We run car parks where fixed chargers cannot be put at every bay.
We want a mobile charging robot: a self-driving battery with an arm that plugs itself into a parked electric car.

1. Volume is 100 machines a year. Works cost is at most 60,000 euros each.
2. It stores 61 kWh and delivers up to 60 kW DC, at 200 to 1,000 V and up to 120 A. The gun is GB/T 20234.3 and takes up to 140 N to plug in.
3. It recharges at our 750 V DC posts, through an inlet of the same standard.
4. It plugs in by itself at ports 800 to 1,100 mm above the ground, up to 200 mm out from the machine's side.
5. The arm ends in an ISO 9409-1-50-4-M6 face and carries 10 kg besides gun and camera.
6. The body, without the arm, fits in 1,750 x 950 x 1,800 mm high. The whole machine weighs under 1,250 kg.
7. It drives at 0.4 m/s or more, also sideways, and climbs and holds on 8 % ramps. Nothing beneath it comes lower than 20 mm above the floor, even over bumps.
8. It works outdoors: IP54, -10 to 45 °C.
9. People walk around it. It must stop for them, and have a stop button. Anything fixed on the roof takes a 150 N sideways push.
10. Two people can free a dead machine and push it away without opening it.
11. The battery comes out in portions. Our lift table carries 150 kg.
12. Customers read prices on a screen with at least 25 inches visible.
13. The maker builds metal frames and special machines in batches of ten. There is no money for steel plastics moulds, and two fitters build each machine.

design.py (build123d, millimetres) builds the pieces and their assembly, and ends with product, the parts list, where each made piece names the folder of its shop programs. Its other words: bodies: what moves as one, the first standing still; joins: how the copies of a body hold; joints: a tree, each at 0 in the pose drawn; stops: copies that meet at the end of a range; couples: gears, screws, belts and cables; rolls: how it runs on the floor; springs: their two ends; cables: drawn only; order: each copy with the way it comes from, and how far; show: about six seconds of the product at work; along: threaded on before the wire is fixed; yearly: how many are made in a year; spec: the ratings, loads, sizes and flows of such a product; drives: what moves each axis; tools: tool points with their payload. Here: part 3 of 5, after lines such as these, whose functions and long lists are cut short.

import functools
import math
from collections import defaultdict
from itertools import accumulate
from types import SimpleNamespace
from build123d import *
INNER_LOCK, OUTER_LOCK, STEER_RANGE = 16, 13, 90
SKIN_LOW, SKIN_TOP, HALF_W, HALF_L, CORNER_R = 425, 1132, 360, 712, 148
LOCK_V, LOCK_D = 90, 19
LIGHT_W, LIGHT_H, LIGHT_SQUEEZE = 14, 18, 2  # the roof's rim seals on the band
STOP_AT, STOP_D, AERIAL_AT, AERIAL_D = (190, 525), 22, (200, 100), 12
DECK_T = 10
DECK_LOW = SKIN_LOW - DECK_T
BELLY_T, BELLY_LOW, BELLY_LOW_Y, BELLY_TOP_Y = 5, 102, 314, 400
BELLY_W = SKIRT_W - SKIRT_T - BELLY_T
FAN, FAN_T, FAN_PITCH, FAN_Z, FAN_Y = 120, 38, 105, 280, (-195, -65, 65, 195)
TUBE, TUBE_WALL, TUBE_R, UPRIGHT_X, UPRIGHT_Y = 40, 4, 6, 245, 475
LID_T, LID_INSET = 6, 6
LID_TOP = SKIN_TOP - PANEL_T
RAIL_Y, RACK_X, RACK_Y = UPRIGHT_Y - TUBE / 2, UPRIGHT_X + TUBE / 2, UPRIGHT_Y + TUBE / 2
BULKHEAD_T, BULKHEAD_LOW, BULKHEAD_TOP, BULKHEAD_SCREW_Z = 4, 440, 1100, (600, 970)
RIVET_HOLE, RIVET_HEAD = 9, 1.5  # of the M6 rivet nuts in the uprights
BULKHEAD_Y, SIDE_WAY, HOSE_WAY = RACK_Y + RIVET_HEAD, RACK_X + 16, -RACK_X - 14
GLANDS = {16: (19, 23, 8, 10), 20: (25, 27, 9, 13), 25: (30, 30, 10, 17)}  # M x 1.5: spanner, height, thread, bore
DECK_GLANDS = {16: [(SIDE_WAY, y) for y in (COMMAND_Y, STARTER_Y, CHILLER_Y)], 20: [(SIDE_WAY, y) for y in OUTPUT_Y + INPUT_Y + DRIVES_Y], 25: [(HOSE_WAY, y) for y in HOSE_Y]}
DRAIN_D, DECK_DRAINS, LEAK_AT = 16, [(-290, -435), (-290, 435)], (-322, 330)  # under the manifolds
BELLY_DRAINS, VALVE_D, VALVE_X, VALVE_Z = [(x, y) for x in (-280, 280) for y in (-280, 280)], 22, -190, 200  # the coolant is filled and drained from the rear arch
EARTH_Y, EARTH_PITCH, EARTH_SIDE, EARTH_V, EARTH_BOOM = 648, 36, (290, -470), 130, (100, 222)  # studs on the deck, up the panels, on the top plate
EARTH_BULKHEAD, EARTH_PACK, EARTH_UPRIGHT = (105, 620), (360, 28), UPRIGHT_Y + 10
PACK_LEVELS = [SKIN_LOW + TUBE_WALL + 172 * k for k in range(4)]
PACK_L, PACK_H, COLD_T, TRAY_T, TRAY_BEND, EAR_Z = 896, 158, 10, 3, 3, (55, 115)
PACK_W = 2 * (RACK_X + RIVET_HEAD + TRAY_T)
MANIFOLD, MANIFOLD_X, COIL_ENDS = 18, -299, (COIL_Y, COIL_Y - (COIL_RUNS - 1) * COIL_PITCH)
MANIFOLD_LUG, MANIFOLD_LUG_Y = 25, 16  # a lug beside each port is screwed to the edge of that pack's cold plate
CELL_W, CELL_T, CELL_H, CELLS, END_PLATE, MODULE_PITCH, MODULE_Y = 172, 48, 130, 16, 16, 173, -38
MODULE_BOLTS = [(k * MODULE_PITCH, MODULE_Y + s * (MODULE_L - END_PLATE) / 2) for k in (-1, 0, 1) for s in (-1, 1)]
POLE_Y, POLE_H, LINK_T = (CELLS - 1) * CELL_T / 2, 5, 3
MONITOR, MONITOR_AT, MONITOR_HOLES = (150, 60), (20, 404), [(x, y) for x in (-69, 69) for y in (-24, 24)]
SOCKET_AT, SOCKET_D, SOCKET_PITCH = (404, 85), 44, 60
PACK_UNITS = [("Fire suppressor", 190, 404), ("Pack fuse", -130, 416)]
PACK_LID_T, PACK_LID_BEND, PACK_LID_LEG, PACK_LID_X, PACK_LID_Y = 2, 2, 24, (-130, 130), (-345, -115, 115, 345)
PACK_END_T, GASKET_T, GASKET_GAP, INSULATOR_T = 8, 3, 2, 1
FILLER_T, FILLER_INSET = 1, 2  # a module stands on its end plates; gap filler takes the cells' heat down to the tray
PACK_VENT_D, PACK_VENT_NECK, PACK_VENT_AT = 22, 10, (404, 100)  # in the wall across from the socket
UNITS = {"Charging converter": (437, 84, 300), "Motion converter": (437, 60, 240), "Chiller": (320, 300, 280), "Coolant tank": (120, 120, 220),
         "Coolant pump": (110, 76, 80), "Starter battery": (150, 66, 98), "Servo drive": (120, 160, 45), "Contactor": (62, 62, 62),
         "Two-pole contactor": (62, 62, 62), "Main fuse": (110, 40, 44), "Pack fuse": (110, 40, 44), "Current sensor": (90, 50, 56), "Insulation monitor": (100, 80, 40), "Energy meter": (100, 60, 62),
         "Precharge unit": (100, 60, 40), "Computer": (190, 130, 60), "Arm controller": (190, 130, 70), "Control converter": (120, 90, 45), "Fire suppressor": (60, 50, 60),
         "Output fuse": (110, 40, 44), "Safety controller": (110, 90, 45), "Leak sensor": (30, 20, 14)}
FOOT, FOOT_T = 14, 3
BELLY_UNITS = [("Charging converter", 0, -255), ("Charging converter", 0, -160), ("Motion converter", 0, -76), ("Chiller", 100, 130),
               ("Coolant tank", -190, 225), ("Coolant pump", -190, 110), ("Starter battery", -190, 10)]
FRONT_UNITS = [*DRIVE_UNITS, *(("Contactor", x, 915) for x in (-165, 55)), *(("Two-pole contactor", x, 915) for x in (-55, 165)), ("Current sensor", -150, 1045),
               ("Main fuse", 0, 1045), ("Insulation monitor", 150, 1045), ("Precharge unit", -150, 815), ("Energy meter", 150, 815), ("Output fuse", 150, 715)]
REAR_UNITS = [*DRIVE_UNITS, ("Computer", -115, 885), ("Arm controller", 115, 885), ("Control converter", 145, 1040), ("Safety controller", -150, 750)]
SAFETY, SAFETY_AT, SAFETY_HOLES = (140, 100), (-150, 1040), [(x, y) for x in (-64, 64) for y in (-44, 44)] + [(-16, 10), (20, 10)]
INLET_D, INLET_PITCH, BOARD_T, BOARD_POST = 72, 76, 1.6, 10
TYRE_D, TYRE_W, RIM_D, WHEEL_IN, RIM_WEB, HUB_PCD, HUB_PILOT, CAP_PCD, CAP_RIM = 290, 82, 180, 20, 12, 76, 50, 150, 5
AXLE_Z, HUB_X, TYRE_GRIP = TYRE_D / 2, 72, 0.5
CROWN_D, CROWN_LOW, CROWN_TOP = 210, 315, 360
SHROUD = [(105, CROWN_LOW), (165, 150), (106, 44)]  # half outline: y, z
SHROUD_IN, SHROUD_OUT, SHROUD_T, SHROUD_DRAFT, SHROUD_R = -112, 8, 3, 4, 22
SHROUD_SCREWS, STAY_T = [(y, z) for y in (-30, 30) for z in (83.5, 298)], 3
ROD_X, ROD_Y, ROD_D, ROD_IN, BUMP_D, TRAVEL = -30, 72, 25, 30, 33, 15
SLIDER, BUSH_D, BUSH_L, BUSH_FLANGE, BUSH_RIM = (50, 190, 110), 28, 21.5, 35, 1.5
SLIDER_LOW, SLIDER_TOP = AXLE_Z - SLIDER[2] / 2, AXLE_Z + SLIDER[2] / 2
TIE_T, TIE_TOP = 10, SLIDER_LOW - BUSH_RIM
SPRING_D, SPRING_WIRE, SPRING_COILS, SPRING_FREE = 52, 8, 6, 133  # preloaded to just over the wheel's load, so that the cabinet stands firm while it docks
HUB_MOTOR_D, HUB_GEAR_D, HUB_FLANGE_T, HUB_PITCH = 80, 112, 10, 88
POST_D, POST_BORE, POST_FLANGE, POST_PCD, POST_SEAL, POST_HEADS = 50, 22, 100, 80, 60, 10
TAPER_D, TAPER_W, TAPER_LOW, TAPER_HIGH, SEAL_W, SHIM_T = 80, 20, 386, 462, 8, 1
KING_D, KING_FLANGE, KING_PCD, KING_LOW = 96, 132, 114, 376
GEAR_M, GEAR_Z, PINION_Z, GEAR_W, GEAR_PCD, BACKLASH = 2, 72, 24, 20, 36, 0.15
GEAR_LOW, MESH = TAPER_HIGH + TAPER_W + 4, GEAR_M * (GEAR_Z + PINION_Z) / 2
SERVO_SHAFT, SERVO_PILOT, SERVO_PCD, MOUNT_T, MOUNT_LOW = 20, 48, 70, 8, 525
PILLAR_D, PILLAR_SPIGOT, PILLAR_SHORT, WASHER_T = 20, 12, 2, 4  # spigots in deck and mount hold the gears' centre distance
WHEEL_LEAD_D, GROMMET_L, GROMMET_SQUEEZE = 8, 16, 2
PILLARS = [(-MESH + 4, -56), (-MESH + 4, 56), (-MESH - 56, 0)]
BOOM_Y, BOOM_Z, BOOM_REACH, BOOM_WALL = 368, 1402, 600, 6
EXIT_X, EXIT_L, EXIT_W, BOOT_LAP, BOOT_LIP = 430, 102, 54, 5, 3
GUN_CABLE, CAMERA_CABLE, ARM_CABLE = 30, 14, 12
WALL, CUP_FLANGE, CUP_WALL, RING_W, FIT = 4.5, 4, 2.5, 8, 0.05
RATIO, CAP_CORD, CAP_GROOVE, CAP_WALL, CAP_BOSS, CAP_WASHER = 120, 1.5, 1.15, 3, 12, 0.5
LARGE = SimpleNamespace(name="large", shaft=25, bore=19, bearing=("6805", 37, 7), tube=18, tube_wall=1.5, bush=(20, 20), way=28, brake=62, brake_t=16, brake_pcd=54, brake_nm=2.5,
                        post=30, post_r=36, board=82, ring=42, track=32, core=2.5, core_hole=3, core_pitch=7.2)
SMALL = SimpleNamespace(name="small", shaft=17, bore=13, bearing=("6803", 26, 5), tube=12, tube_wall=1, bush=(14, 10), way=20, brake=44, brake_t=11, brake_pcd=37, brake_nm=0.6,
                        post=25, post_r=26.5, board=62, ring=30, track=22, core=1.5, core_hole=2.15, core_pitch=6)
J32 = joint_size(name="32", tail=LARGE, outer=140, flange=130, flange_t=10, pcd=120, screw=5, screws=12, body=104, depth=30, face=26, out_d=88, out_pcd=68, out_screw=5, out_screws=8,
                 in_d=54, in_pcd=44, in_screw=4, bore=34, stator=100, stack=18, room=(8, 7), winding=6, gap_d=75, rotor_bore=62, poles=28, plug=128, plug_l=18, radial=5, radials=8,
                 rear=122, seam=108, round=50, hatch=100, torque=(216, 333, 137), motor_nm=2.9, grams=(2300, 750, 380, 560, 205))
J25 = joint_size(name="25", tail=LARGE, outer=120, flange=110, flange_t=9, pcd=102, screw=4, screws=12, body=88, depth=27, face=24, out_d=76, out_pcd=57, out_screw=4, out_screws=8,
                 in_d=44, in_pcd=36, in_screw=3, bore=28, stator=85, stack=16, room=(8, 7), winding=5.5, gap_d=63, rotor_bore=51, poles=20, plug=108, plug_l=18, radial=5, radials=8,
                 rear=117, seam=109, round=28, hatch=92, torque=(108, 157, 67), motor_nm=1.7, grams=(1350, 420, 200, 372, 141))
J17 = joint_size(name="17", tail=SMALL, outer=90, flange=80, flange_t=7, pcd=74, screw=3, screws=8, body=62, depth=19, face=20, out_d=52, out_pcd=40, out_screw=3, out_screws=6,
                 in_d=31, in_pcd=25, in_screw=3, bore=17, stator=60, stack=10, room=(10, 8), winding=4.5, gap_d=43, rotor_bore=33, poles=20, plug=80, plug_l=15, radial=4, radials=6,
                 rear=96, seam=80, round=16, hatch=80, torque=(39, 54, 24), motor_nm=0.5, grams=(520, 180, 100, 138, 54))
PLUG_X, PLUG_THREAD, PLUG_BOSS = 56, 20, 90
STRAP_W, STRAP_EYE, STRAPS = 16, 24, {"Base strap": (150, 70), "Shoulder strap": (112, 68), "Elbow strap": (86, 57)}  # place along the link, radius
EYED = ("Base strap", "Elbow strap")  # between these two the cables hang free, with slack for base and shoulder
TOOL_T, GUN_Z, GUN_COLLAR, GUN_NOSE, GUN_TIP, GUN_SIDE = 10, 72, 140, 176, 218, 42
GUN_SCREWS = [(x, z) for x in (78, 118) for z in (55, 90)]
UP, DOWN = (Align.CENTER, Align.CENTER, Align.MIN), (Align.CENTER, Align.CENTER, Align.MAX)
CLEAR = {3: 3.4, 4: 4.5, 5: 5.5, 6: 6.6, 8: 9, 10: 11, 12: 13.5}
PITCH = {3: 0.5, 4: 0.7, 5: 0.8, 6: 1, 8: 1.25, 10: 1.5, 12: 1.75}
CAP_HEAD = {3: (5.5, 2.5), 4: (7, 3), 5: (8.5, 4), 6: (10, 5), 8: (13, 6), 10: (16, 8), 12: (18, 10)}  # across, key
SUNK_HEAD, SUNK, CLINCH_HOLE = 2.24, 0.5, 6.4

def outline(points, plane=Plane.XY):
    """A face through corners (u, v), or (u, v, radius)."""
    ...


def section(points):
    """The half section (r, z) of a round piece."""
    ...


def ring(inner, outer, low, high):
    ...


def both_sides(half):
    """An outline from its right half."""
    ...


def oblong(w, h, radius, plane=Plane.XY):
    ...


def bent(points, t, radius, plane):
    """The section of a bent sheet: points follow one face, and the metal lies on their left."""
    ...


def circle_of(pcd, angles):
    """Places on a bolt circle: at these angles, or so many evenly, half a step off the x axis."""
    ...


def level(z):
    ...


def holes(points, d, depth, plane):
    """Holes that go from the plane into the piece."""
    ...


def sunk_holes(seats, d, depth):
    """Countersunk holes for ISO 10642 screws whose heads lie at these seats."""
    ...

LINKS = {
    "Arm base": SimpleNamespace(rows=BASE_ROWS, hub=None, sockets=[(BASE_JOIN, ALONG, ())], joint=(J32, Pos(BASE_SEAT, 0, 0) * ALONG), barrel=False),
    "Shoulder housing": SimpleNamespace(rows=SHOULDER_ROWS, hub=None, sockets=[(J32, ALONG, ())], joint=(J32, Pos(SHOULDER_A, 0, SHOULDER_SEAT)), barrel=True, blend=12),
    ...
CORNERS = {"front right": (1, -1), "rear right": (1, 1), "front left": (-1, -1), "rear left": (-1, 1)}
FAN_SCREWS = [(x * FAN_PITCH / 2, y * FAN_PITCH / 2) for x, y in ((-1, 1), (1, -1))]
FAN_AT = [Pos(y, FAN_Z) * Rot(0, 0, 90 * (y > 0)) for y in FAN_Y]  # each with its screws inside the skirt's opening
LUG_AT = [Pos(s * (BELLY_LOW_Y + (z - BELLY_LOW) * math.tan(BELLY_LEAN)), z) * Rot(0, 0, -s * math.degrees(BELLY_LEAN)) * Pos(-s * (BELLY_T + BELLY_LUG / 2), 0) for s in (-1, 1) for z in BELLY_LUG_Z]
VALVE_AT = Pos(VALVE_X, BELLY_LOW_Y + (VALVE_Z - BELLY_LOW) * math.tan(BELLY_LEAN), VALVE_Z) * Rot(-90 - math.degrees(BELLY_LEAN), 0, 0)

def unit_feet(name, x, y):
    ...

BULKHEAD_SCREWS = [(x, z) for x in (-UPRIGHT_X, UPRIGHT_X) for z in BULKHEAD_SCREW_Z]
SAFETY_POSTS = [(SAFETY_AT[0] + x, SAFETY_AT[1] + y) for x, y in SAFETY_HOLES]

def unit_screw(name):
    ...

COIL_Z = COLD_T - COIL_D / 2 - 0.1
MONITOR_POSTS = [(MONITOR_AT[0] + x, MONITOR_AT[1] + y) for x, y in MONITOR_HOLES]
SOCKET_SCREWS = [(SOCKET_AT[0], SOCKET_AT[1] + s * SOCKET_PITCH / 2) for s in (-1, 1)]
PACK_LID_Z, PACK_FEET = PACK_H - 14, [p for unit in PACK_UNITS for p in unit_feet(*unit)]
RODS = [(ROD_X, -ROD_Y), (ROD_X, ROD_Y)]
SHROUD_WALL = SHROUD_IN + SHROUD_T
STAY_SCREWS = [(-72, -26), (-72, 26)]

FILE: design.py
def make_guide_bush():
    bore = (ROD_D + 0.06) / 2
    with BuildPart() as bush:
        revolve(section([(bore, BUSH_RIM), (BUSH_FLANGE / 2, BUSH_RIM), (BUSH_FLANGE / 2, 0), (BUSH_D / 2, 0), (BUSH_D / 2, BUSH_RIM - BUSH_L), (bore, BUSH_RIM - BUSH_L)]), Axis.Z)
    return bush.part


def make_guide_rod():
    top = CROWN_LOW + ROD_IN
    with BuildPart() as rod:
        revolve(ring(0, ROD_D, TIE_TOP, top), Axis.Z)
        holes([(0, 0)], 10, 20, level(top))
        holes([(0, 0)], 10, 20, level(TIE_TOP).reverse())
    return rod.part


def make_bump_stop():
    with BuildPart() as sleeve:
        revolve(ring(ROD_D - 1, BUMP_D, SLIDER_TOP + BUSH_RIM + TRAVEL, CROWN_LOW), Axis.Z)
    return sleeve.part


def make_road_spring():
    with BuildPart() as spring:
        revolve(ring(SPRING_D - 2 * SPRING_WIRE, SPRING_D, 0, CROWN_LOW - SLIDER_TOP), Axis.Z)
    return spring.part


def make_tie_plate():
    with BuildPart() as tie:
        extrude(outline([(SHROUD_WALL, -45, 5), (ROD_X - 20, -ROD_Y - 20, 20), (ROD_X + 20, -ROD_Y - 20, 15), (ROD_X + 20, ROD_Y + 20, 15), (ROD_X - 20, ROD_Y + 20, 20), (SHROUD_WALL, 45, 5)]), TIE_T)
        sunk_holes([Pos(x, y, 0) * Rot(180, 0, 0) for x, y in RODS], 10, TIE_T)
        holes([(y, z - TIE_TOP + TIE_T) for y, z in SHROUD_SCREWS if z < AXLE_Z], 5, 10, Plane.YZ.offset(SHROUD_WALL + 10))
    return tie.part


def make_crown():
    r, top = CROWN_D / 2, level(CROWN_TOP)
    with BuildPart() as crown:
        revolve(section([(POST_BORE / 2, CROWN_LOW), (r - 2, CROWN_LOW), (r, CROWN_LOW + 2), (r, CROWN_TOP - 5), (r - 5, CROWN_TOP), (POST_FLANGE / 2 + 0.025, CROWN_TOP), (POST_FLANGE / 2 + 0.025, CROWN_TOP - 3), (POST_BORE / 2, CROWN_TOP - 3)]), Axis.Z)
        holes(RODS, ROD_D, ROD_IN, level(CROWN_LOW + ROD_IN))
        sunk_holes([Pos(x, y, CROWN_TOP) for x, y in RODS], 10, 20)
        holes(circle_of(POST_PCD, 6), CLEAR[8], 45, top)
        holes(circle_of(POST_PCD, 6), 15, POST_HEADS, level(CROWN_LOW + POST_HEADS))
        holes(STAY_SCREWS, 5, 12, level(CROWN_LOW + 12))
    return crown.part


def make_post_grommet():
    """Seals the wheel's lead in the crown's bore."""
    bore, r = WHEEL_LEAD_D / 2, (POST_BORE + GROMMET_SQUEEZE) / 2
    with BuildPart() as grommet:
        revolve(section([(bore, 0), (r, 0), (r, GROMMET_L - 5), (POST_BORE / 2 - 0.5, GROMMET_L), (bore, GROMMET_L)]), Axis.Z)
    return grommet.part


def make_shroud_stay():
    with BuildPart() as stay:
        extrude(bent([(-60, CROWN_LOW), (SHROUD_WALL, CROWN_LOW), (SHROUD_WALL, CROWN_LOW - 28)], STAY_T, STAY_T, Plane.XZ), 42, both=True)
        holes(STAY_SCREWS, CLEAR[5], STAY_T, level(CROWN_LOW))
        holes([p for p in SHROUD_SCREWS if p[1] > AXLE_Z], CLINCH_HOLE, STAY_T, Plane.YZ.offset(SHROUD_WALL + STAY_T))
    return stay.part


def shroud_body(inset, below=0.0):
    """The shroud, or the tool that it is formed on: z runs inward from its open side, y is up. It is drawn past the crown, and trimmed there."""
    (top_y, top_z), wide, low = SHROUD
    grow = below * math.tan(math.radians(SHROUD_DRAFT)) - inset
    plan = outline(both_sides([(*low, 40), (*wide, 40), (top_y - 60 * (wide[0] - top_y) / (top_z - wide[1]), top_z + 60, 40)]), level(-below))
    with BuildPart() as body:
        extrude(Face(plan.outer_wire().offset_2d(grow)) if grow else plan, SHROUD_OUT - SHROUD_IN + below - inset, dir=(0, 0, 1), taper=SHROUD_DRAFT)
        fillet(body.edges().group_by(Axis.Z)[-1], SHROUD_R - 8 - inset)
    return body.part


def make_shroud():
    with BuildPart() as shroud:
        add(shroud_body(0))
        add(shroud_body(SHROUD_T, 1), mode=Mode.SUBTRACT)
        split(bisect_by=Plane.XZ.offset(1 - CROWN_LOW))
        holes(SHROUD_SCREWS, CLEAR[5], SHROUD_T, level(SHROUD_OUT - SHROUD_IN))
    return shroud.part


def make_shroud_lid():
    """Closes the shroud behind the wheel; the gearbox rides up and down in its window."""
    with BuildPart() as lid:
        extrude(shroud_body(0).faces().sort_by(Axis.Z)[0], SHROUD_T, dir=(0, 0, -1))
        split(bisect_by=Plane.XZ.offset(1 - CROWN_LOW))
        extrude(oblong(HUB_GEAR_D + 6, HUB_GEAR_D + 6 + TRAVEL, 12, Plane(Pos(0, AXLE_Z + TRAVEL / 2, 0))), -SHROUD_T, mode=Mode.SUBTRACT)
        extrude(oblong(24, 16, 4, Plane(Pos(0, SHROUD[-1][1], 0))), -SHROUD_T, mode=Mode.SUBTRACT)  # drain
    return lid.part


POST_TOP = TAPER_HIGH + TAPER_W + 4
GEAR_DOWELS, GEAR_SCREWS = circle_of(GEAR_PCD, (0, 180)), circle_of(GEAR_PCD, (60, 120, 240, 300))


def make_steering_post():
    r, pilot, low, top = POST_D / 2 - 0.01, POST_D / 2 - 0.08, CROWN_TOP - 3, POST_TOP + 4  # g6: the load turns with the post, so the cones slide on and the cups are tight
    with BuildPart() as post:
        revolve(section([(POST_BORE / 2, low), (POST_FLANGE / 2 - 0.5, low), (POST_FLANGE / 2, low + 0.5), (POST_FLANGE / 2, KING_LOW - 3), (POST_SEAL / 2, KING_LOW - 3), (POST_SEAL / 2, TAPER_LOW - 1), (POST_SEAL / 2 - 1, TAPER_LOW),
                         (r, TAPER_LOW), (r, TAPER_HIGH + TAPER_W), (pilot, TAPER_HIGH + TAPER_W + 0.5), (pilot, top - 1), (pilot - 1, top), (POST_BORE / 2, top)]), Axis.Z)
        holes(circle_of(POST_PCD, 6), 8, KING_LOW - 3 - low, level(KING_LOW - 3))
        holes(GEAR_SCREWS, 6, 16, level(top))
        holes(GEAR_DOWELS, 6, 10, level(top))
    return post.part


def make_steering_housing():
    r, seat, top = KING_D / 2, TAPER_D / 2 - 0.012, TAPER_HIGH + TAPER_W  # N7
    with BuildPart() as housing:
        revolve(section([(seat + 1, KING_LOW), (r, KING_LOW), (r, DECK_LOW - 12), (KING_FLANGE / 2, DECK_LOW - 12), (KING_FLANGE / 2, DECK_LOW), (r, DECK_LOW), (r, top - 1), (r - 1, top), (seat + 0.5, top), (seat, top - 0.5),
                         (seat, TAPER_HIGH), (seat - 3, TAPER_HIGH), (seat - 3, TAPER_LOW + TAPER_W), (seat, TAPER_LOW + TAPER_W), (seat, KING_LOW + 1)]), Axis.Z)
        holes(circle_of(KING_PCD, 4), 8, 12, level(DECK_LOW))
    return housing.part


def make_taper_cone():
    with BuildPart() as cone:
        revolve(section([(POST_D / 2, 0), (34, 0), (37, 3), (33, TAPER_W - 2), (POST_D / 2, TAPER_W - 2)]), Axis.Z)
    return cone.part


def make_taper_cup():
    with BuildPart() as cup:
        revolve(section([(36.7, 4.5), (TAPER_D / 2, 4.5), (TAPER_D / 2, TAPER_W), (32.55, TAPER_W)]), Axis.Z)
    return cup.part


def make_shim_ring():
    """Chosen to take the play out of the two taper bearings."""
    with BuildPart() as shim:
        revolve(ring(POST_D + 0.1, 62, 0, SHIM_T), Axis.Z)
    return shim.part


def make_shaft_seal():
    with BuildPart() as seal:
        revolve(section([(POST_SEAL / 2 + 2, 0), (TAPER_D / 2, 0), (TAPER_D / 2, SEAL_W), (TAPER_D / 2 - 2, SEAL_W), (TAPER_D / 2 - 2, 2), (POST_SEAL / 2 + 3, 2), (POST_SEAL / 2 + 3, 7), (POST_SEAL / 2, 6)]), Axis.Z)
    return seal.part


def gear_outline(teeth, plane):
    """Involute teeth of 20 degrees; one stands on the x axis."""
    pitch = GEAR_M * teeth / 2
    base, tip, root = pitch * math.cos(math.radians(20)), pitch + GEAR_M, pitch - 1.25 * GEAR_M
    involute = lambda r: math.tan(a := math.acos(min(base / r, 1))) - a
    half = lambda r: (math.pi * GEAR_M / 2 - BACKLASH) / (2 * pitch) + involute(pitch) - involute(r)
    spot = lambda r, a: (r * math.cos(a), r * math.sin(a), 0)
    edges = []
    for k in range(teeth):
        a, step, foot = 2 * math.pi * k / teeth, 2 * math.pi / teeth, max(root, base)
        for side in (-1, 1):
            edges.append(Edge.make_three_point_arc(*(spot(r, a + side * half(r)) for r in (foot, pitch, tip))))
            if foot > root:
                edges.append(Edge.make_line(spot(root, a + side * half(root)), spot(foot, a + side * half(foot))))
        edges.append(Edge.make_three_point_arc(spot(tip, a - half(tip)), spot(tip, a), spot(tip, a + half(tip))))
        edges.append(Edge.make_three_point_arc(spot(root, a + half(root)), spot(root, a + step / 2), spot(root, a + step - half(root))))
    return plane * Face(Wire(edges))


def gear_blank(tip):
    bore, low, top = POST_D / 2 + 0.015, TAPER_HIGH + TAPER_W + SHIM_T, GEAR_LOW + GEAR_W
    return section([(bore + 0.5, low), (32, low), (32, GEAR_LOW), (tip, GEAR_LOW), (tip, top), (POST_BORE / 2, top), (POST_BORE / 2, POST_TOP + 4), (bore, POST_TOP + 4), (bore, low + 0.5)])


def make_steering_gear():
    top = level(GEAR_LOW + GEAR_W)
    with BuildPart() as gear:
        revolve(gear_blank(GEAR_M * (GEAR_Z + 4) / 2), Axis.Z)
        extrude(gear_outline(GEAR_Z, level(GEAR_LOW - 5)), GEAR_W + 10, dir=(0, 0, 1), mode=Mode.INTERSECT)
        holes(GEAR_SCREWS, CLEAR[6], GEAR_W, top)
        holes(GEAR_DOWELS, 6, GEAR_W, top)
    return gear.part


KEY_W, KEY_TOP, PINION_HUB, PINION_HUB_L = 6, 12.8, 38, 14  # DIN 6885 key, 6 x 6


def pinion_blank(tip):
    bore = SERVO_SHAFT / 2
    return section([(bore, 0), (tip, 0), (tip, GEAR_W), (PINION_HUB / 2, GEAR_W), (PINION_HUB / 2, GEAR_W + PINION_HUB_L), (bore + 0.5, GEAR_W + PINION_HUB_L), (bore, GEAR_W + PINION_HUB_L - 0.5)])


def make_pinion():
    with BuildPart() as pinion:
        revolve(pinion_blank(GEAR_M * (PINION_Z + 4) / 2), Axis.Z)
        extrude(gear_outline(PINION_Z, level(-1)), GEAR_W + PINION_HUB_L + 2, dir=(0, 0, 1), mode=Mode.INTERSECT)
        Box(KEY_TOP, KEY_W, GEAR_W + PINION_HUB_L, align=(Align.MIN, Align.CENTER, Align.MIN), mode=Mode.SUBTRACT)
        holes([(0, GEAR_W + PINION_HUB_L / 2)], 5, PINION_HUB / 2, Plane.XZ.offset(PINION_HUB / 2))
    return pinion.part


def make_steering_servo():
    """z = 0 on its flange."""
    with BuildPart() as servo:
        extrude(oblong(80, 80, 10), 22)
        revolve(section([(0, -5), (SERVO_PILOT / 2, -5), (SERVO_PILOT / 2, 0), (39, 0), (39, 80), (0, 80)]), Axis.Z)
        extrude(oblong(60, 60, 8, level(80)), 115)
        holes([(0, 0)], SERVO_SHAFT + 0.2, 20, level(15))
        holes(circle_of(SERVO_PCD, 4), 6, 12, level(12))
    return servo.part


def make_steering_shaft():
    low = GEAR_LOW - MOUNT_LOW - MOUNT_T
    with BuildPart() as shaft:
        revolve(ring(0, SERVO_SHAFT - 0.02, low, 14.9), Axis.Z)
        with Locations((0, 0, low + 2)):
            Box(KEY_TOP - 0.3, KEY_W - 0.03, 28, align=(Align.MIN, Align.CENTER, Align.MIN))
    return shaft.part


def make_servo_mount():
    with BuildPart() as mount:
        extrude(outline([(-MESH + 44, -40, 10), (-MESH + 44, 40, 10), (-MESH + 16, 70, 12), (-MESH - 14, 70, 12), (-MESH - 70, 18, 10), (-MESH - 70, -18, 10), (-MESH - 14, -70, 12), (-MESH + 16, -70, 12)]), MOUNT_T)
        holes([(-MESH, 0)], SERVO_PILOT + FIT, MOUNT_T, level(MOUNT_T))
        holes([(x - MESH, y) for x, y in circle_of(SERVO_PCD, 4)], CLEAR[6], MOUNT_T, level(MOUNT_T))
        holes(PILLARS, PILLAR_SPIGOT, MOUNT_T, level(MOUNT_T))
    return mount.part


PILLAR_LOW, PILLAR_TOP = PILLAR_SHORT - MOUNT_T, MOUNT_LOW - SKIN_LOW + MOUNT_T - PILLAR_SHORT


def pillar_blank():
    high, r, low, top = MOUNT_LOW - SKIN_LOW, (PILLAR_SPIGOT - FIT) / 2, PILLAR_LOW, PILLAR_TOP
    return section([(0, low), (r - 0.5, low), (r, low + 0.5), (r, 0), (PILLAR_D / 2, 0), (PILLAR_D / 2, high), (r, high), (r, top - 0.5), (r - 0.5, top), (0, top)])


def make_pillar():
    with BuildPart() as pillar:
        revolve(pillar_blank(), Axis.Z)
        for face in (level(PILLAR_TOP), level(PILLAR_LOW).reverse()):
            holes([(0, 0)], 8, 22, face)
    return pillar.part


# ---------------------------------------------------------------- standard parts
def hexagon(across):
    return outline(circle_of(across / math.cos(math.pi / 6), 6))


def key_socket(across, depth, z):
    with Locations((0, 0, z)):
        add(Solid.extrude(hexagon(across), (0, 0, -depth)), mode=Mode.SUBTRACT)


def make_screw(kind, d, length):
    head, key = CAP_HEAD[d]
    shank = [(0, -length), (0.4 * d, -length), (d / 2, 0.1 * d - length)]
    tops = {"Cap screw": [(d / 2, 0), (head / 2, 0), (head / 2, 0.9 * d), (head / 2 - 0.1 * d, d), (0, d)],
            "Button screw": [(d / 2, 0), (0.95 * d, 0), (0.95 * d, 0.1 * d), (0.75 * d, 0.38 * d), (0.4 * d, 0.55 * d), (0, 0.55 * d)],
            "Sunk screw": [(d / 2, -0.62 * d), (SUNK_HEAD * d / 2, 0), (0, 0)],
            "Set screw": [(d / 2, 0), (0, 0)]}[kind]
    with BuildPart() as screw:
        revolve(section(shank + tops), Axis.Z)
        key_socket(key if kind == "Cap screw" else 0.6 * d, 0.4 * d, tops[-1][1])
    return screw.part


def make_tapping_screw(d, length):
    with BuildPart() as screw:
        revolve(section([(0, -length), (d / 2, d / 2 - length), (d / 2, 0), (0.97 * d, 0), (0.97 * d, 0.72 * d, 0.4 * d), (0, 0.72 * d)]), Axis.Z)
    return screw.part


def make_dowel(d, length):
    with BuildPart() as dowel:
        revolve(ring(0, d, 0, length), Axis.Z)
        chamfer(dowel.edges().filter_by(GeomType.CIRCLE), 0.1 * d)
    return dowel.part


def make_standoff(d, length):
    with BuildPart() as post:
        with BuildSketch():
            RegularPolygon({3: 5.5, 5: 8}[d] / 2, 6, major_radius=False)
        extrude(amount=length)
        Cylinder(d / 2, 6, align=DOWN)
        holes([(0, 0)], d, min(length - 2, 12), level(length))
    return post.part


def make_clinch_nut():
    with BuildPart() as nut:
        revolve(section([(2.5, -0.9), (CLINCH_HOLE / 2, -0.9), (CLINCH_HOLE / 2, 0), (4.35, 0), (4.35, 2), (2.5, 2)]), Axis.Z)
    return nut.part


def make_lock_nut(d):
    across, metal, high = {4: (7, 3.2, 5), 5: (8, 4.7, 6.2), 6: (10, 5.2, 7)}[d]
    with BuildPart() as nut:
        extrude(hexagon(across), metal, dir=(0, 0, 1))
        revolve(section([(0, metal), (0.47 * across, metal), (0.4 * across, high), (0, high)]), Axis.Z)
        holes([(0, 0)], d, high, level(high))
    return nut.part


def make_rivet_nut():
    with BuildPart() as nut:
        revolve(section([(3.6, RIVET_HEAD), (6.5, RIVET_HEAD), (6.5, 0), (4.45, 0), (4.45, -16.5), (3, -16.5), (3, -10), (3.6, -10)]), Axis.Z)
    return nut.part


def make_clinch_stud():
    with BuildPart() as stud:
        revolve(section([(0, 0), (2, 0), (2, 11.52), (1.55, 12), (0, 12)]), Axis.Z)
    return stud.part


def make_weld_stud():
    with BuildPart() as stud:
        revolve(section([(0, 0), (6, 0), (6, 1), (3, 1), (3, 12), (0, 12)]), Axis.Z)
    return stud.part


def make_earth_lug():
    """Its lead leaves along x."""
    with BuildPart() as lug:
        extrude(outline([(-6, -6, 5), (13, -6), (13, 6), (-6, 6, 5)]), 2)
        with Locations((18.25, 0, 3.8)):
            Cylinder(3.75, 11.5, rotation=(0, 90, 0))
        holes([(0, 0)], 6.4, 2, level(2))
    return lug.part


def make_washer(bore, d, t):
    with BuildPart() as washer:
        revolve(ring(bore, d, 0, t), Axis.Z)
    return washer.part


def make_cable_gland(d):
    across, high, thread, bore = GLANDS[d]
    with BuildPart() as gland:
        extrude(hexagon(across), 0.7 * high, dir=(0, 0, 1))
        revolve(section([(0, -thread), (d / 2, -thread), (d / 2, 1), (across / 2 - 0.5, 1), (across / 2 - 0.5, high, 4), (0, high)]), Axis.Z)
        holes([(0, 0)], bore, high + thread, level(high))
    return gland.part


# ---------------------------------------------------------------- what the pieces are
pieces, places, bodies, joins = {}, defaultdict(list), defaultdict(list), []
joints, couples, drives, stops, springs, cables, order = [], [], [], [], [], [], []
ALU, SHEET_ALU, CAST_ALU, STEEL, DECK_STEEL = "aluminium 6061-T6", "aluminium 5052-H32", "aluminium A356", "mild steel S235", "structural steel S355"
GRAPHITE, BLACK, SILVER, CYAN, GREEN = "#2e3134 paint", "#111214 paint", "#c4c6c8 paint", "#49c3dc anodised aluminium", "#5df29a plastic"


def made(name, material, finish, **more):
    pieces[name] = {"folder": name.lower().replace(" ", "_"), "material": material, "finish": finish, **more}


def bought(name, sold_as, material, finish, grams, threads=()):
    pieces[name] = {"bought": sold_as, "material": material, "finish": finish, "grams": grams, **({"threads": list(threads)} if threads else {})}


def tapped(points, d, start, end):
    return [{"male": False, "d": d, "pitch": PITCH[d], "from": [*p, start], "to": [*p, end]} for p in points]


def fine(d, pitch, start, end, male=True):
    return [{"male": male, "d": d, "pitch": pitch, "from": [0, 0, start], "to": [0, 0, end]}]


made("Deck", DECK_STEEL, "black paint")
for name in ("Belly", "Belly lug", "Belly side", "Upright", "Pack rail", "Roof beam", "Top plate", "Pedestal"):
    made(name, STEEL, "black paint")
for name in ("Front bulkhead", "Rear bulkhead", "Servo mount", "Tie plate", "Shroud stay", "Pillar", "Steering housing"):
    made(name, STEEL, "zinc steel")
for name in ("End panel", "Side panel", "Fascia frame", "Service frame"):
    made(name, SHEET_ALU, GRAPHITE)
for name in ("Camera plate", "Inlet plate"):
    made(name, STEEL, BLACK)
for name in ("Screen fascia", "Service fascia", "Camera window"):
    made(name, "acrylic", "#0c0d0f plastic")  # a black grade that passes the camera's infrared
for name in ("Front roof", "Rear roof", "Side skirt", "End skirt"):
    made(name, "ABS", GRAPHITE)
for name in (*LINKS, "Boom"):
    made(name, CAST_ALU, BLACK)
for name in ("Boom nose", "Mast", "Mast foot", "Mast head"):
    made(name, ALU, BLACK)
for name in ("Tool flange", "Tool plate", "Crown", "Rim"):
    made(name, ALU, "#111214 anodised aluminium")
for name in ("Slider", "Cold plate", "Centring ring"):
    made(name, ALU, "aluminium")
for name in ("Pack tray", "Pack end", "Pack lid"):
    made(name, SHEET_ALU, "aluminium")

for name in ("Steering post", "Steering gear", "Pinion"):
    made(name, "steel C45", "steel")
for name in ("Lamp ring", "Light guide"):
    made(name, "acrylic", GREEN)
for name in ("Cell monitor", "Safety board", "Large drive board", "Small drive board"):
    made(name, "FR4", "green plastic")
for name in ("Shoulder cap", "Elbow cap", "Hand cap"):
    made(name, "PA12", BLACK)
made("Wrist cap", "PA12", "#606268 paint", folder="hand_cap")
made("Guide rod", "hardened shaft steel", "chrome")
made("Pack insulator", "PC V0", "black plastic")
made("Vent panel", STEEL, "#1b1d20 paint")
made("Arch trim", SHEET_ALU, SILVER)
made("End trim", SHEET_ALU, SILVER)
made("Filter mat", "foam", "grey foam")
made("Scanner bracket", "PA12", GRAPHITE)
made("Shroud", "ABS", "#1b1d20 plastic")
made("Shroud lid", "ABS", "#1b1d20 plastic")
made("Hub cap", "ABS", "#111214 plastic")
made("Lamp cap", ALU, "#55635c anodised aluminium")
made("Road spring", "spring steel", BLACK)
made("Coolant coil", "copper", "copper")
made("Module link", "copper", "copper")
made("Gun cheek", ALU, "#2fb35a anodised aluminium")
made("Gun pad", "acetal (POM)", "black plastic")
made("Base ring", ALU, "#70747a anodised aluminium")
made("Arm ring", ALU, CYAN)
made("Forearm ring", ALU, CYAN)
for j in (J32, J25, J17):
    made(f"Joint ring {j.name}", ALU, CYAN)
    made(f"Motor cup {j.name}", ALU, "aluminium")
    made(f"Rotor shaft {j.name}", "steel C45", "steel")
    made(f"Cable tube {j.name}", "stainless steel 304", "stainless steel")
    made(f"Tube hub {j.name}", ALU, "aluminium")
    gear = f"strain wave reducer, hollow compact unit {j.name}, {RATIO} to 1, {j.torque[0]} N m sustained, {j.torque[2]} N m at 2000 rpm, bore {j.bore}, on its crossed roller bearing"
    motor = f"frameless torque motor {j.stator} x {j.stack}, bore {j.rotor_bore}, {j.motor_nm} N m, 48 V"
    bought(f"Reducer housing {j.name}", gear, "alloy steel", "grey steel", j.grams[0])
    bought(f"Reducer output {j.name}", gear, "bearing steel", "bright steel", j.grams[1], tapped(circle_of(j.out_pcd, j.out_screws), j.out_screw, j.face, j.face - 2.5 * j.out_screw))
    bought(f"Wave generator {j.name}", gear, "alloy steel", "bright steel", j.grams[2], tapped(circle_of(j.in_pcd, 4), j.in_screw, j.input, j.input + 5.6))
    bought(f"Stator {j.name}", motor, "laminated silicon steel and copper", "copper", j.grams[3])
    bought(f"Rotor {j.name}", motor, "steel ring with neodymium magnets", "nickel", j.grams[4])
    pieces[f"Joint seal {j.name}"] = {"bought": f"ORING {j.flange - 2.6:g}x2"}
    pieces[f"Cap seal {j.name}"] = {"bought": f"ORING {j.hatch}x{CAP_CORD}"}
for t in (LARGE, SMALL):
    size, scale_of = t.name.capitalize(), t.brake / LARGE.brake
    brake, encoder = f"slim spring-applied brake {t.brake_nm} N m, 48 V, bore {t.shaft}", f"dual magnetic ring encoder {t.ring}, absolute 19 bit, with reader"
    pieces[f"{size} bearing inner"], pieces[f"{size} bearing outer"] = {"bought": f"BEARING {t.bearing[0]}"}, {"bought": f"BEARING {t.bearing[0]}"}
    bought(f"{size} brake", brake, "steel", "zinc steel", round(230 * scale_of ** 3))
    bought(f"{size} brake disc", brake, "steel", "dark grey steel", round(40 * scale_of ** 3))
    bought(f"{size} motor track", encoder, "steel", "dark grey steel", round(36 * scale_of ** 2))
    bought(f"{size} output track", encoder, "steel", "dark grey steel", round(14 * scale_of ** 2))
    bought(f"{size} encoder reader", encoder, "FR4", "black plastic", 1)
    bought(f"{size} tail bush", f"wrapped composite bush {t.tube} x {t.bush[0]} x {t.bush[1]}", "steel with PTFE lining", "bronze", round(0.024 * t.tube * t.bush[1], 1))
for name, sold_as, finish, kilos in (
        ("Charging converter", "isolated DC-DC charging module 30 kW, 200 to 1000 V, with fans, CAN and enable input", "zinc steel", 16), ("Motion converter", "isolated DC-DC converter 750 V to 48 V, 6 kW, with fans, CAN and three fused outputs", "zinc steel", 8),
        ("Chiller", "battery liquid chiller 3 kW with 1.2 kW heater, 48 V, with condenser fan", "grey paint", 25), ("Coolant tank", "sealed coolant vessel 3 l with diaphragm and 1.5 bar relief valve, filled", "white plastic", 3.4),
        ("Coolant pump", "coolant pump 48 V 60 W", "black plastic", 1.1), ("Starter battery", "LFP battery 24 V 6 Ah with protection and thermistor", "black plastic", 1.6),
        ("Servo drive", "two-axis servo drive 48 V, 2 x 15 A, 45 A peak, two-channel safe torque off, brake outputs", "black paint", 1.1), ("Contactor", "DC contactor 1000 V 200 A, coil 24 V", "black plastic", 0.45),
        ("Two-pole contactor", "two-pole DC contactor 1000 V 150 A, coil 24 V", "black plastic", 0.55), ("Pack fuse", "battery fuse 1000 V 200 A in its holder", "white plastic", 0.5),
        ("Main fuse", "battery fuse 1000 V 160 A in its holder", "white plastic", 0.5), ("Output fuse", "fast DC fuse 1000 V 160 A in its holder", "white plastic", 0.5),
        ("Current sensor", "battery current sensor 1000 V 300 A, shunt with CAN, 24 V", "black plastic", 0.3), ("Leak sensor", "coolant leak sensor 24 V with CAN", "black plastic", 0.02),
        ("Safety controller", "safety controller 24 V, PL e, with paired inputs, four safe outputs and CAN", "yellow plastic", 0.35),
        ("Insulation monitor", "battery master with insulation monitor and GB/T charge controllers for gun and inlet, 1000 V, 24 V", "grey plastic", 0.4), ("Energy meter", "DC energy meter 1000 V 200 A with shunt", "grey plastic", 0.6),
        ("Precharge unit", "precharge relay 24 V with resistor 100 ohm 100 W and 10 A fuse", "aluminium", 0.4), ("Computer", "fanless computer 24 V 60 W with 4G, Wi-Fi and Ethernet switch", "grey paint", 2),
        ("Arm controller", "six-axis motion controller 48 V 30 A with brake chopper and two-channel safe torque off", "grey paint", 2.2), ("Control converter", "two-way DC-DC converter 48 V to 24 V 20 A with battery charger", "aluminium", 0.8),
        ("Fire suppressor", "aerosol fire suppressor 30 g, self-triggering", "red paint", 0.3)):
    bought(name, sold_as, "plastic" if "plastic" in finish else "aluminium", finish, kilos * 1000)
WHEEL_DRIVE, STEER_DRIVE = "servo wheel drive 48 V 400 W, planetary gearbox 50 to 1, 2.5 N m spring brake and encoder", "servo motor 48 V 400 W, planetary gearbox 50 to 1, brake and absolute encoder"
bought("Wheel drive", WHEEL_DRIVE, "steel", "black paint", 7500)
bought("Wheel flange", WHEEL_DRIVE, "steel", "steel", 1200, tapped(circle_of(HUB_PCD, 6), 8, 0, -16))
bought("Steering servo", STEER_DRIVE, "steel", "black paint", 3900, tapped(circle_of(SERVO_PCD, 4), 6, 0, 12))
bought("Steering shaft", STEER_DRIVE, "steel", "steel", 160)
bought("Tyre", "press-on solid rubber tyre 290 x 82 on a 180 steel band, ribbed, grey, 500 kg", "rubber", "#77766f rubber", 4900)
bought("Guide bush", "flanged composite bush 25 x 28 x 21.5, flange 35", "steel with PTFE lining", "bronze", 24)
bought("Cable boot", f"split rubber grommet {EXIT_L} x {EXIT_W}, pierced for cables of {GUN_CABLE}, {CAMERA_CABLE} and {ARM_CABLE}", "rubber EPDM", "black rubber", 40)
bought("Post grommet", f"split rubber sealing grommet for a {POST_BORE} bore and a cable of {WHEEL_LEAD_D}", "rubber EPDM", "black rubber", 7)
bought("Relief seal", "bead of MS polymer seam sealant, graphite", "rubber", "#2e3134 rubber", 0.25)
bought("Seam seal", "T-section rubber seal 12 x 4, 710 long", "rubber EPDM", "black rubber", 24)
for name, size, grams in (("Roof seal", "3 x 8, 220", 1), ("Boom collar", "6 x 12, 650", 7), ("Mast collar", "1.8 x 4, 150", 0.3), ("Pack gasket", "7 x 3, 2830", 8), ("Inlet seal", "10 x 5, 810", 6)):
    bought(name, f"self-adhesive closed-cell EPDM foam strip {size} long", "foam", "black rubber", grams)
bought("Bump stop", "rubber bump stop sleeve 33 x 24 x 98", "rubber NR", "black rubber", 45)
bought("Taper cone", "taper roller bearing 32010, 50 x 80 x 20", "bearing steel", "bright steel", 240)
bought("Taper cup", "taper roller bearing 32010, 50 x 80 x 20", "bearing steel", "bright steel", 130)
bought("Shim ring", "shim ring 50 x 62 x 1, steel, DIN 988", "steel", "steel", 8)
bought("Shaft seal", "rotary shaft seal 60 x 80 x 8, type A, nbr", "rubber NBR", "black rubber", 28)
bought("Cell module", "LFP cell module 16S, 51.2 V 100 Ah, prismatic cells with welded links, thermistors and a cell sensing unit", "aluminium", "#2c5ea8 plastic", 34000, tapped([(0, -POLE_Y), (0, POLE_Y)], 6, CELL_H + POLE_H, CELL_H + POLE_H - 10))
bought("Gap filler", f"layer of heat-conducting two-part polyurethane gap filler, 2 W/mK, {FILLER_T} thick", "rubber", "grey rubber", 260)
bought("Pack vent", "battery pack relief vent M22 with breather membrane and seal, opens at 40 mbar, IP67", "aluminium", "aluminium", 18, fine(PACK_VENT_D, 1, 0, -PACK_VENT_NECK))
bought("Pack socket", "two-pole battery socket 1000 V 200 A with signal contacts and its keyed right-angle plug", "PA6-GF30 V0", "orange plastic", 180)
bought("Manifold", "coolant manifold 18 x 18 with four self-closing 8 mm push-in ports, screw lugs, a hose port and an air vent", "PA6-GF30", "black plastic", 210)
bought("Fill valve", "coolant fill and drain valve M22, self-closing, with cap", "brass", "nickel", 90, fine(VALVE_D, 1, 0, -18))
bought("Deck drain", "breather drain M16 x 1.5, IP66", "PA6", "grey plastic", 6, fine(DRAIN_D, 1.5, 0, -DECK_T))
bought("Fan", "fan 120 x 38, 48 V 18 W, 300 m3/h", "PBT-GF30", "black plastic", 330, tapped(FAN_SCREWS, 4, FAN_T, FAN_T - 12) + tapped(FAN_SCREWS, 4, 0, 12))
bought("Display", "open-frame touch display 32 inch with front gasket, 24 V 45 W", "steel", "zinc steel", 7500)
bought("Touch glass", "open-frame touch display 32 inch with front gasket, 24 V 45 W", "glass", "#c9de6a plastic", 2300)
bought("Lock", "key switch lock M19", "zinc", "chrome", 40, fine(LOCK_D, 1, 0, -18))
bought("Aerial", "4G and Wi-Fi puck aerial M12", "ABS", "black plastic", 25, fine(AERIAL_D, 1, 0, -12))
bought("Stop button", "emergency stop button 22, two break contacts", "PA6", "red plastic", 45, fine(STOP_D, 1, 0, -14))
for d in (AERIAL_D, LOCK_D, STOP_D):
    bought(f"Panel nut M{d}", f"hex lock nut M{d}x1", "brass", "nickel", d / 3, fine(d, 1, 0, 3, False))
bought("Recharge inlet", "GB/T DC vehicle inlet 750 V 125 A with cap", "PA6-GF30 V0", "black plastic", 900)
bought("Service disconnect", "manual service disconnect 1000 V 200 A, panel mount, with interlock and key lock, IP67", "PA6-GF30 V0", "orange plastic", 450)
bought("Release key", "key switch M19, spring return, two make contacts", "zinc", "chrome", 40, fine(LOCK_D, 1, 0, -18))
bought("Rescue socket", "two-pole panel socket M22, 24 V 20 A, fused, with cap", "PA6", "black plastic", 30, fine(STOP_D, 1, 0, -18))
bought("Front camera", "stereo depth camera, USB 5 V", "aluminium", "aluminium", 120)
bought("Light bar", "LED light bar 24 V 6 W, green", "aluminium", "aluminium", 190)
for name in ("End", "Side"):
    bought(f"{name} band", f"LED neon strip {LIGHT_W} x {LIGHT_H}, 24 V 3 W, green, {'800' if name == 'End' else '990'} long", "silicone", GREEN, 220)
bought("LED ring", "LED ring 100 x 78, 24 V 2 W, green", "FR4", "white plastic", 12)
bought("Lidar", "16-line lidar 24 V 10 W", "aluminium", "aluminium", 760, tapped([(0, 0)], 6, 0, 12))
bought("Lidar window", "16-line lidar 24 V 10 W", "PC", "#0c0d0f plastic", 70)
bought("Scanner", "safety laser scanner 24 V 3 W, 270 degrees, two OSSD outputs, switchable fields", "PC", "#0c0d0f plastic", 170)
bought("Supply plug", "circular connector M20, 48 V 30 A with bus contacts, socket and plug", "brass", "nickel", 140, fine(PLUG_THREAD, 1.5, 0, -9))
GUN = "GB/T DC charging gun 1000 V 125 A for robots, with electric latch and contact thermistors"
bought("Gun", GUN, "PC V0", "#ece9df plastic", 1300, [{"male": False, "d": 5, "pitch": PITCH[5], "from": [x, GUN_SIDE, z], "to": [x, GUN_SIDE - 12, z]} for x, z in GUN_SCREWS])
bought("Gun nose", GUN, "PA6-GF30 V0", "#26282b plastic", 300)
bought("Port camera", "3D camera with lamp, 24 V 12 W, IP65", "aluminium", "#d9d6cc paint", 300)
for name in STRAPS:
    bought(name, f"hook-and-loop cable strap 16 wide{' with eye' * (name in EYED)}, for {2 * STRAPS[name][1]}", "fabric", "black fabric", 14)
pieces["Clinch nut"], pieces["Clinch stud"], pieces["Roof washer"] = {"bought": "CLINCH M5"}, {"bought": "STUD M4x12"}, {"bought": "NYLON M5"}
pieces["Cap washer"] = {"bought": "NYLON M3"}
bought("Pillar washer", "heavy washer DIN 7349, 8.4 x 21 x 4, steel 200 HV", "zinc steel", "zinc steel", 9.1)
for d in (4, 5, 6):
    pieces[f"Lock nut M{d}"] = {"bought": f"ISO10511 M{d}"}
bought("Rivet nut", "blind rivet nut M6, flat head, sheet 3-5.5, steel", "zinc steel", "zinc steel", 4.7, fine(6, 1, -10, -16.5, False))
bought("Frame earth stud", "earthing stud M6 x 12 with weld flange 12, steel 4.8, copper plated", STEEL, "copper plated steel", 3, fine(6, 1, 2, 12))
bought("Skin earth stud", "earthing stud M6 x 12 with weld flange 12, aluminium AlMg3", SHEET_ALU, "aluminium", 1.1, fine(6, 1, 2, 12))
bought("Earth lug", "bare ring terminal 16 mm2, M6", "copper, tinned", "tin", 4.9)
for d, (across, high, thread, bore) in GLANDS.items():
    bought(f"Cable gland M{d}", f"cable gland M{d} x 1.5 for cables to {bore} mm, nylon, IP68", "PA6", "grey plastic", 0.7 * d, fine(d, 1.5, 0, -thread))

# ---------------------------------------------------------------- where they go, and in what order
# Every screw in a metal thread is set with medium thread-locker, which also seals it
# Glued plastics and lights lie on 0.5 of acrylic foam tape, which lets them grow and peels off; it is drawn as no thickness
STANDARDS = {"Cap screw": "ISO4762", "Button screw": "ISO7380", "Sunk screw": "ISO10642", "Set screw": "ISO4026"}
FLIP, HALF_TURN = Rot(180, 0, 0), Rot(0, 0, 180)


def spot(at, *p):
    return [round(v, 3) for v in (at * Pos(*p)).position]


def way(at, *v):
    return [round(c, 6) for c in (at * Pos(*v)).position - at.position]


def place(name, at, body):
    places[name].append(at)
    bodies[body].append(copy := f"{name}-{len(places[name])}")
    return copy


def step(steps, copies, at, out, travel):
    steps.append({"put": copies, "from": way(at, *out), "travel": travel})


def fit(steps, name, at, body, out=(0, 0, 1), travel=60, join=None):
    """Places a copy, which comes from the side `out` of its own frame. join: (kind, copies that it is joined to)."""
    step(steps, [copy := place(name, at, body)], at, out, travel)
    if join:
        joins.extend([copy, other, join[0]] for other in join[1:])
    return copy


def then(steps, *move):
    """What the last step puts comes to its straight way by this move."""
    last = steps.pop()
    steps.append({"put": last["put"], "path": [[c * last["travel"] for c in last["from"]], list(move)]})


def fit_group(steps, name, inner, at, out, travel):
    steps.append({"group": name, "steps": inner})
    step(steps, ["@" + name], at, out, travel)


def seats(at, points, z=0.0, under=False):
    return [at * Pos(x, y, z) * (FLIP if under else Location()) for x, y in points]


def fasten(steps, kind, d, length, spots, body, travel=0):
    """Screws, standoffs or dowels at these seats; those that go in the same way share a step."""
    name = f"{kind} {'' if kind in ('Dowel', 'Tapping screw') else 'M'}{d}x{length}"
    if kind == "Standoff":
        bought(name, f"male-female hexagon standoff M{d} x {length} + 6, brass", "brass", "brass", round(0.02 * d * d * length, 1), fine(d, PITCH[d], 0, -6) + fine(d, PITCH[d], length, length - min(length - 2, 12), False))
    else:
        pieces[name] = {"bought": {"Dowel": f"ISO2338 {d}x{length}", "Tapping screw": f"TAPPING {d}x{length}"}.get(kind) or f"{STANDARDS[kind]} M{d}x{length}", "finish": "blackened steel"}
    by_way = defaultdict(list)
    for at in spots:
        by_way[tuple(way(at, 0, 0, 1))].append(place(name, at, body))
    steps.extend({"put": copies, "from": list(out), "travel": travel or length + 6} for out, copies in by_way.items())
    return [copy for copies in by_way.values() for copy in copies]


def hinge(name, on, moves, at, span=None):
    joints.append({"name": name, "type": "hinge", "on": on, "moves": moves, "at": spot(at, 0, 0, 0), "axis": way(at, 0, 0, 1), **({"range": span} if span else {})})


def fit_each(steps, name, spots, body="cabinet", travel=15, join=None):
    """Small pieces at seats that face the same way, in one step."""
    step(steps, copies := [place(name, at, body) for at in spots], spots[0], (0, 0, 1), travel)
    joins.extend([copy, join[1], join[0]] for copy in copies if join)


def fit_units(steps, units, at, screw, travel):
    for name, x, y in units:
        fit(steps, name, at * Pos(x, y), "cabinet", travel=travel)
        fasten(steps, "Cap screw", unit_screw(name), screw, seats(at, unit_feet(name, x, y), FOOT_T), "cabinet", travel)


EARTHS = {}


def earth(steps, label, at, host):
    """A stud of its own, welded on bare metal, with a lug and a lock nut."""
    light = pieces[host.rsplit("-", 1)[0]]["material"].startswith("aluminium")
    fit(steps, "Skin earth stud" if light else "Frame earth stud", at, "cabinet", travel=15, join=("weld", host))
    fit(steps, "Earth lug", at * Pos(0, 0, 1), "cabinet", travel=15)
    fit(steps, "Lock nut M6", at * Pos(0, 0, 3), "cabinet", travel=15)
    EARTHS[label] = at * Pos(24, 0, 4.8)


def fit_panel_part(steps, name, d, at, wall):
    """A part with a threaded neck, and its nut behind the wall."""
    fit(steps, name, at, "cabinet", travel=30)
    fit(steps, f"Panel nut M{d}", at * Pos(0, 0, -wall - 3), "cabinet", (0, 0, -1), 25)


def fit_board(steps, name, at, middle, posts):
    fasten(steps, "Standoff", 3, BOARD_POST, seats(at, posts), "cabinet")
    fit(steps, name, at * Pos(*middle, BOARD_POST), "cabinet", travel=40)
    fasten(steps, "Cap screw", 3, 6, seats(at, posts, BOARD_POST + BOARD_T), "cabinet")


HERE, ENDS = Location(), (Location(), HALF_TURN)
UPRIGHT_SIDE = Location(Plane.YZ)  # lays a flat piece on the cabinet's side: x along it, y up, z outward
BULKHEAD_AT = [end * Location(Plane.XZ.offset(BULKHEAD_Y)) for end in ENDS]
FLOOR_AT = Pos(0, 0, BELLY_LOW + BELLY_T)


def build_frame():
    deck = fit(order, "Deck", Pos(0, 0, DECK_LOW), "cabinet")
    belly = fit(order, "Belly", HERE, "cabinet", (0, 0, -1), 60, ("weld", deck))
    for end in ENDS:
        fit_each(order, "Belly lug", [end * UPRIGHT_SIDE * Pos(0, 0, BELLY_W) * at for at in LUG_AT], join=("weld", belly))
    posts = {(x, y): fit(order, "Upright", Pos(x * UPRIGHT_X, y * UPRIGHT_Y, SKIN_LOW), "cabinet", join=("weld", deck)) for x in (-1, 1) for y in (-1, 1)}
    for z in PACK_LEVELS:
        for y, end in zip((-1, 1), ENDS):
            fit(order, "Pack rail", end * Pos(0, -RAIL_Y, z - TUBE_WALL), "cabinet", (0, 1, 0), 60, ("weld", posts[-1, y], posts[1, y]))
    top = fit(order, "Top plate", Pos(0, 0, LID_TOP - LID_T), "cabinet", join=("weld", *posts.values()))
    pedestal = fit(order, "Pedestal", Pos(0, BOOM_Y, LID_TOP), "cabinet", join=("weld", top))
    for x in (-1, 1):
        fit(order, "Roof beam", Pos(x * UPRIGHT_X, 0, LID_TOP + TUBE / 2), "cabinet", join=("weld", top, pedestal))
    for (x, y), post in posts.items():
        fit_each(order, "Rivet nut", [Pos(x * UPRIGHT_X, y * RACK_Y, z) * Rot(-90 * y, 0, 0) for z in BULKHEAD_SCREW_Z], travel=25, join=("crimp", post))
        if x < 0:
            fit_each(order, "Rivet nut", [Pos(-RACK_X, y * UPRIGHT_Y, z + ear) * Rot(0, -90, 0) for z in PACK_LEVELS for ear in EAR_Z], travel=25, join=("crimp", post))
    for d, points in DECK_GLANDS.items():
        fit_each(order, f"Cable gland M{d}", seats(HERE, points, DECK_LOW, True))
    fit_each(order, "Deck drain", seats(HERE, DECK_DRAINS, DECK_LOW, True))
    for k, z in enumerate(PACK_LEVELS):
        earth(order, f"upright {k}", Pos(-RACK_X, EARTH_UPRIGHT, z + EARTH_PACK[1]) * HALF_TURN * UPRIGHT_SIDE, posts[-1, 1])
    for k, (end, more) in enumerate(zip(ENDS, (["monitor"], ["inlet", "gun"]))):
        for label, n in zip((f"bulkhead {k}", f"end {k}", f"window {k}", *more), (2, 1, -1, 0, -2)):
            earth(order, f"deck {label}", end * Pos(n * EARTH_PITCH, -EARTH_Y, SKIN_LOW) * Rot(0, 0, 90), deck)
        earth(order, f"deck side {k}", end * Pos(*EARTH_SIDE, SKIN_LOW) * Rot(0, 0, -90), deck)
    earth(order, "plate boom", Pos(*EARTH_BOOM, LID_TOP) * HALF_TURN, top)
    return pedestal


def build_belly():
    """Air crosses the belly along +x, as it does the converters and the chiller: the fans on the service side are turned over and blow in, those on the screen's side blow out."""
    fit_panel_part(order, "Fill valve", VALVE_D, VALVE_AT, BELLY_T)
    for name, x, y in BELLY_UNITS:
        fit(order, name, FLOOR_AT * Pos(x, y), "cabinet", (1 if x > 0 else -1, 0, 0), 620)
        for u, v in unit_feet(name, x, y):
            fasten(order, "Cap screw", unit_screw(name), 8, seats(FLOOR_AT, [(u, v)], FOOT_T), "cabinet", UNITS[name][2] + 30 if x < u < 0 else 0)
            then(order, math.copysign(400, u), 0, 0)
    for k, end in enumerate(ENDS):
        steps, side = [], end * UPRIGHT_SIDE * Pos(0, 0, BELLY_W)
        fit(steps, "Belly side", side, "cabinet")
        for at in FAN_AT:
            fit(steps, "Fan", side * at * (FLIP * Rot(0, 0, 90) if k else Pos(0, 0, -FAN_T)), "cabinet", (0, 0, 1 if k else -1), 20)
        fasten(steps, "Button screw", 4, 12, [seat for at in FAN_AT for seat in seats(side * at, FAN_SCREWS, BELLY_T)], "cabinet")
        fit_group(order, f"fan wall {k + 1}", steps, side, (0, 0, 1), 90)
        fasten(order, "Sunk screw", 5, 12, [side * at * Pos(0, 0, BELLY_T) for at in LUG_AT], "cabinet")


def build_bulkheads():
    for k, (at, name, units) in enumerate(zip(BULKHEAD_AT, ("Front bulkhead", "Rear bulkhead"), (FRONT_UNITS, REAR_UNITS))):
        steps, face = [], at * Pos(0, 0, BULKHEAD_T)
        earth(steps, f"bulkhead {k}", face * Pos(*EARTH_BULKHEAD) * Rot(0, 0, -90), fit(steps, name, at, "cabinet"))
        fit_units(steps, units, face, 8, 40)
        if units is REAR_UNITS:
            fit_board(steps, "Safety board", face, SAFETY_AT, SAFETY_POSTS)
        fit_group(order, name.lower(), steps, at, (0, 0, 1), 260)
        fasten(order, "Button screw", 6, 25, seats(face, BULKHEAD_SCREWS), "cabinet")


def build_pack(z):
    """A sealed case; a lift table takes it under its cold plate."""
    steps, at = [], Pos(0, 0, z)
    floor, wall = at * Pos(0, 0, COLD_T + TRAY_T), at * HALF_TURN * UPRIGHT_SIDE * Pos(0, 0, PACK_W / 2)
    plate = fit(steps, "Cold plate", at, "cabinet")
    fit(steps, "Coolant coil", at * Pos(0, 0, COIL_Z), "cabinet", travel=20, join=("glue", plate))  # heat-conducting epoxy
    tray = fit(case := [], "Pack tray", at, "cabinet")
    for end in ENDS:
        fit(case, "Pack end", at * end * Location(Plane.XZ.offset(PACK_L / 2 - PACK_END_T)), "cabinet", travel=20, join=("weld", tray))
    earth(case, f"pack {PACK_LEVELS.index(z)}", wall * Pos(-EARTH_PACK[0], EARTH_PACK[1]) * HALF_TURN, tray)
    fit_panel_part(case, "Pack vent", PACK_VENT_D, at * UPRIGHT_SIDE * Pos(*PACK_VENT_AT, PACK_W / 2), TRAY_T)
    then(case, 0, 0, PACK_H)
    fit_group(steps, f"tray at {z}", case, at, (0, 0, 1), 20)
    joins.append([tray, plate, "glue"])  # the same epoxy, over the whole floor
    fit_board(steps, "Cell monitor", floor, MONITOR_AT, MONITOR_POSTS)
    fit_units(steps, PACK_UNITS, floor, 12, 160)
    fit(steps, "Pack socket", wall * Pos(-SOCKET_AT[0], SOCKET_AT[1]), "cabinet")
    fasten(steps, "Button screw", 4, 12, seats(wall, socket := [(-y, v) for y, v in SOCKET_SCREWS], 3), "cabinet")
    fit_each(steps, "Lock nut M4", seats(wall, socket, -TRAY_T, True), travel=30)
    then(steps, 0, 0, PACK_H)
    steps.append({"put": (layers := [place("Gap filler", floor * Pos(k * MODULE_PITCH, MODULE_Y), "cabinet") for k in (-1, 0, 1)]), "in_place": "poured"})
    joins.extend([layer, tray, "glue"] for layer in layers)
    for k in (-1, 0, 1):  # the middle module is turned round, so that each link joins a minus to a plus: 3 x 51.2 V
        fit(steps, "Cell module", floor * Pos(k * MODULE_PITCH, MODULE_Y) * (HERE if k else HALF_TURN), "cabinet", travel=160)
    fasten(steps, "Cap screw", 6, 140, seats(floor, MODULE_BOLTS, CELL_H), "cabinet")
    for s in (-1, 1):
        link = floor * Pos(s * MODULE_PITCH / 2, MODULE_Y + s * POLE_Y, CELL_H + POLE_H)
        fit(steps, "Module link", link, "cabinet", travel=20)
        fasten(steps, "Button screw", 6, 10, seats(link, [(-MODULE_PITCH / 2, 0), (MODULE_PITCH / 2, 0)], LINK_T), "cabinet")
    lid, under = fit(cover := [], "Pack lid", at, "cabinet"), at * Pos(0, 0, PACK_H + GASKET_GAP)
    fit(cover, "Pack insulator", under * Pos(0, 0, -INSULATOR_T), "cabinet", (0, 0, -1), 40, ("glue", lid))
    fit(cover, "Pack gasket", under, "cabinet", (0, 0, -1), 40, ("glue", lid))
    fit_group(steps, f"lid at {z}", cover, at, (0, 0, 1), 40)
    for end in ENDS:
        fasten(steps, "Button screw", 3, 5, seats(at * end * UPRIGHT_SIDE, [(y, PACK_LID_Z) for y in PACK_LID_Y], PACK_W / 2 + PACK_LID_T), "cabinet")
        fasten(steps, "Button screw", 3, 8, seats(at * end * Location(Plane.XZ), [(x, PACK_LID_Z) for x in PACK_LID_X], PACK_L / 2 + PACK_LID_T), "cabinet")
    fit_group(order, f"pack at {z}", steps, at, (-1, 0, 0), 660)
    fasten(order, "Button screw", 6, 25, seats(wall, [(y, v) for y in (-UPRIGHT_Y, UPRIGHT_Y) for v in EAR_Z]), "cabinet")


def build_manifolds():
    for y in COIL_ENDS:
        fit(order, "Manifold", Pos(MANIFOLD_X, y, PACK_LEVELS[0] + COIL_Z), "cabinet", (-1, 0, 0), 20, ("press", *(f"Coolant coil-{k + 1}" for k in range(len(PACK_LEVELS)))))
        fasten(order, "Button screw", 5, 35, seats(HALF_TURN * UPRIGHT_SIDE, [(-y - MANIFOLD_LUG_Y, z + COLD_T / 2) for z in PACK_LEVELS], PACK_W / 2 + MANIFOLD_LUG), "cabinet")
    fit_units(order, [("Leak sensor", 0, 0)], Pos(*LEAK_AT, SKIN_LOW) * Rot(0, 0, 90), 8, 20)


CORNER_FRAMES, LOCKS = {}, {name: -sy * (INNER_LOCK if sx > 0 else OUTER_LOCK) for name, (sx, sy) in CORNERS.items()}


def screw_pillars(spots, aside=None):
    fit_each(order, "Pillar washer", spots)
    if aside:
        then(order, *aside)
    fasten(order, "Cap screw", 8, 20, [seat * Pos(0, 0, WASHER_T) for seat in spots], "cabinet")
    if aside:
        then(order, *aside)
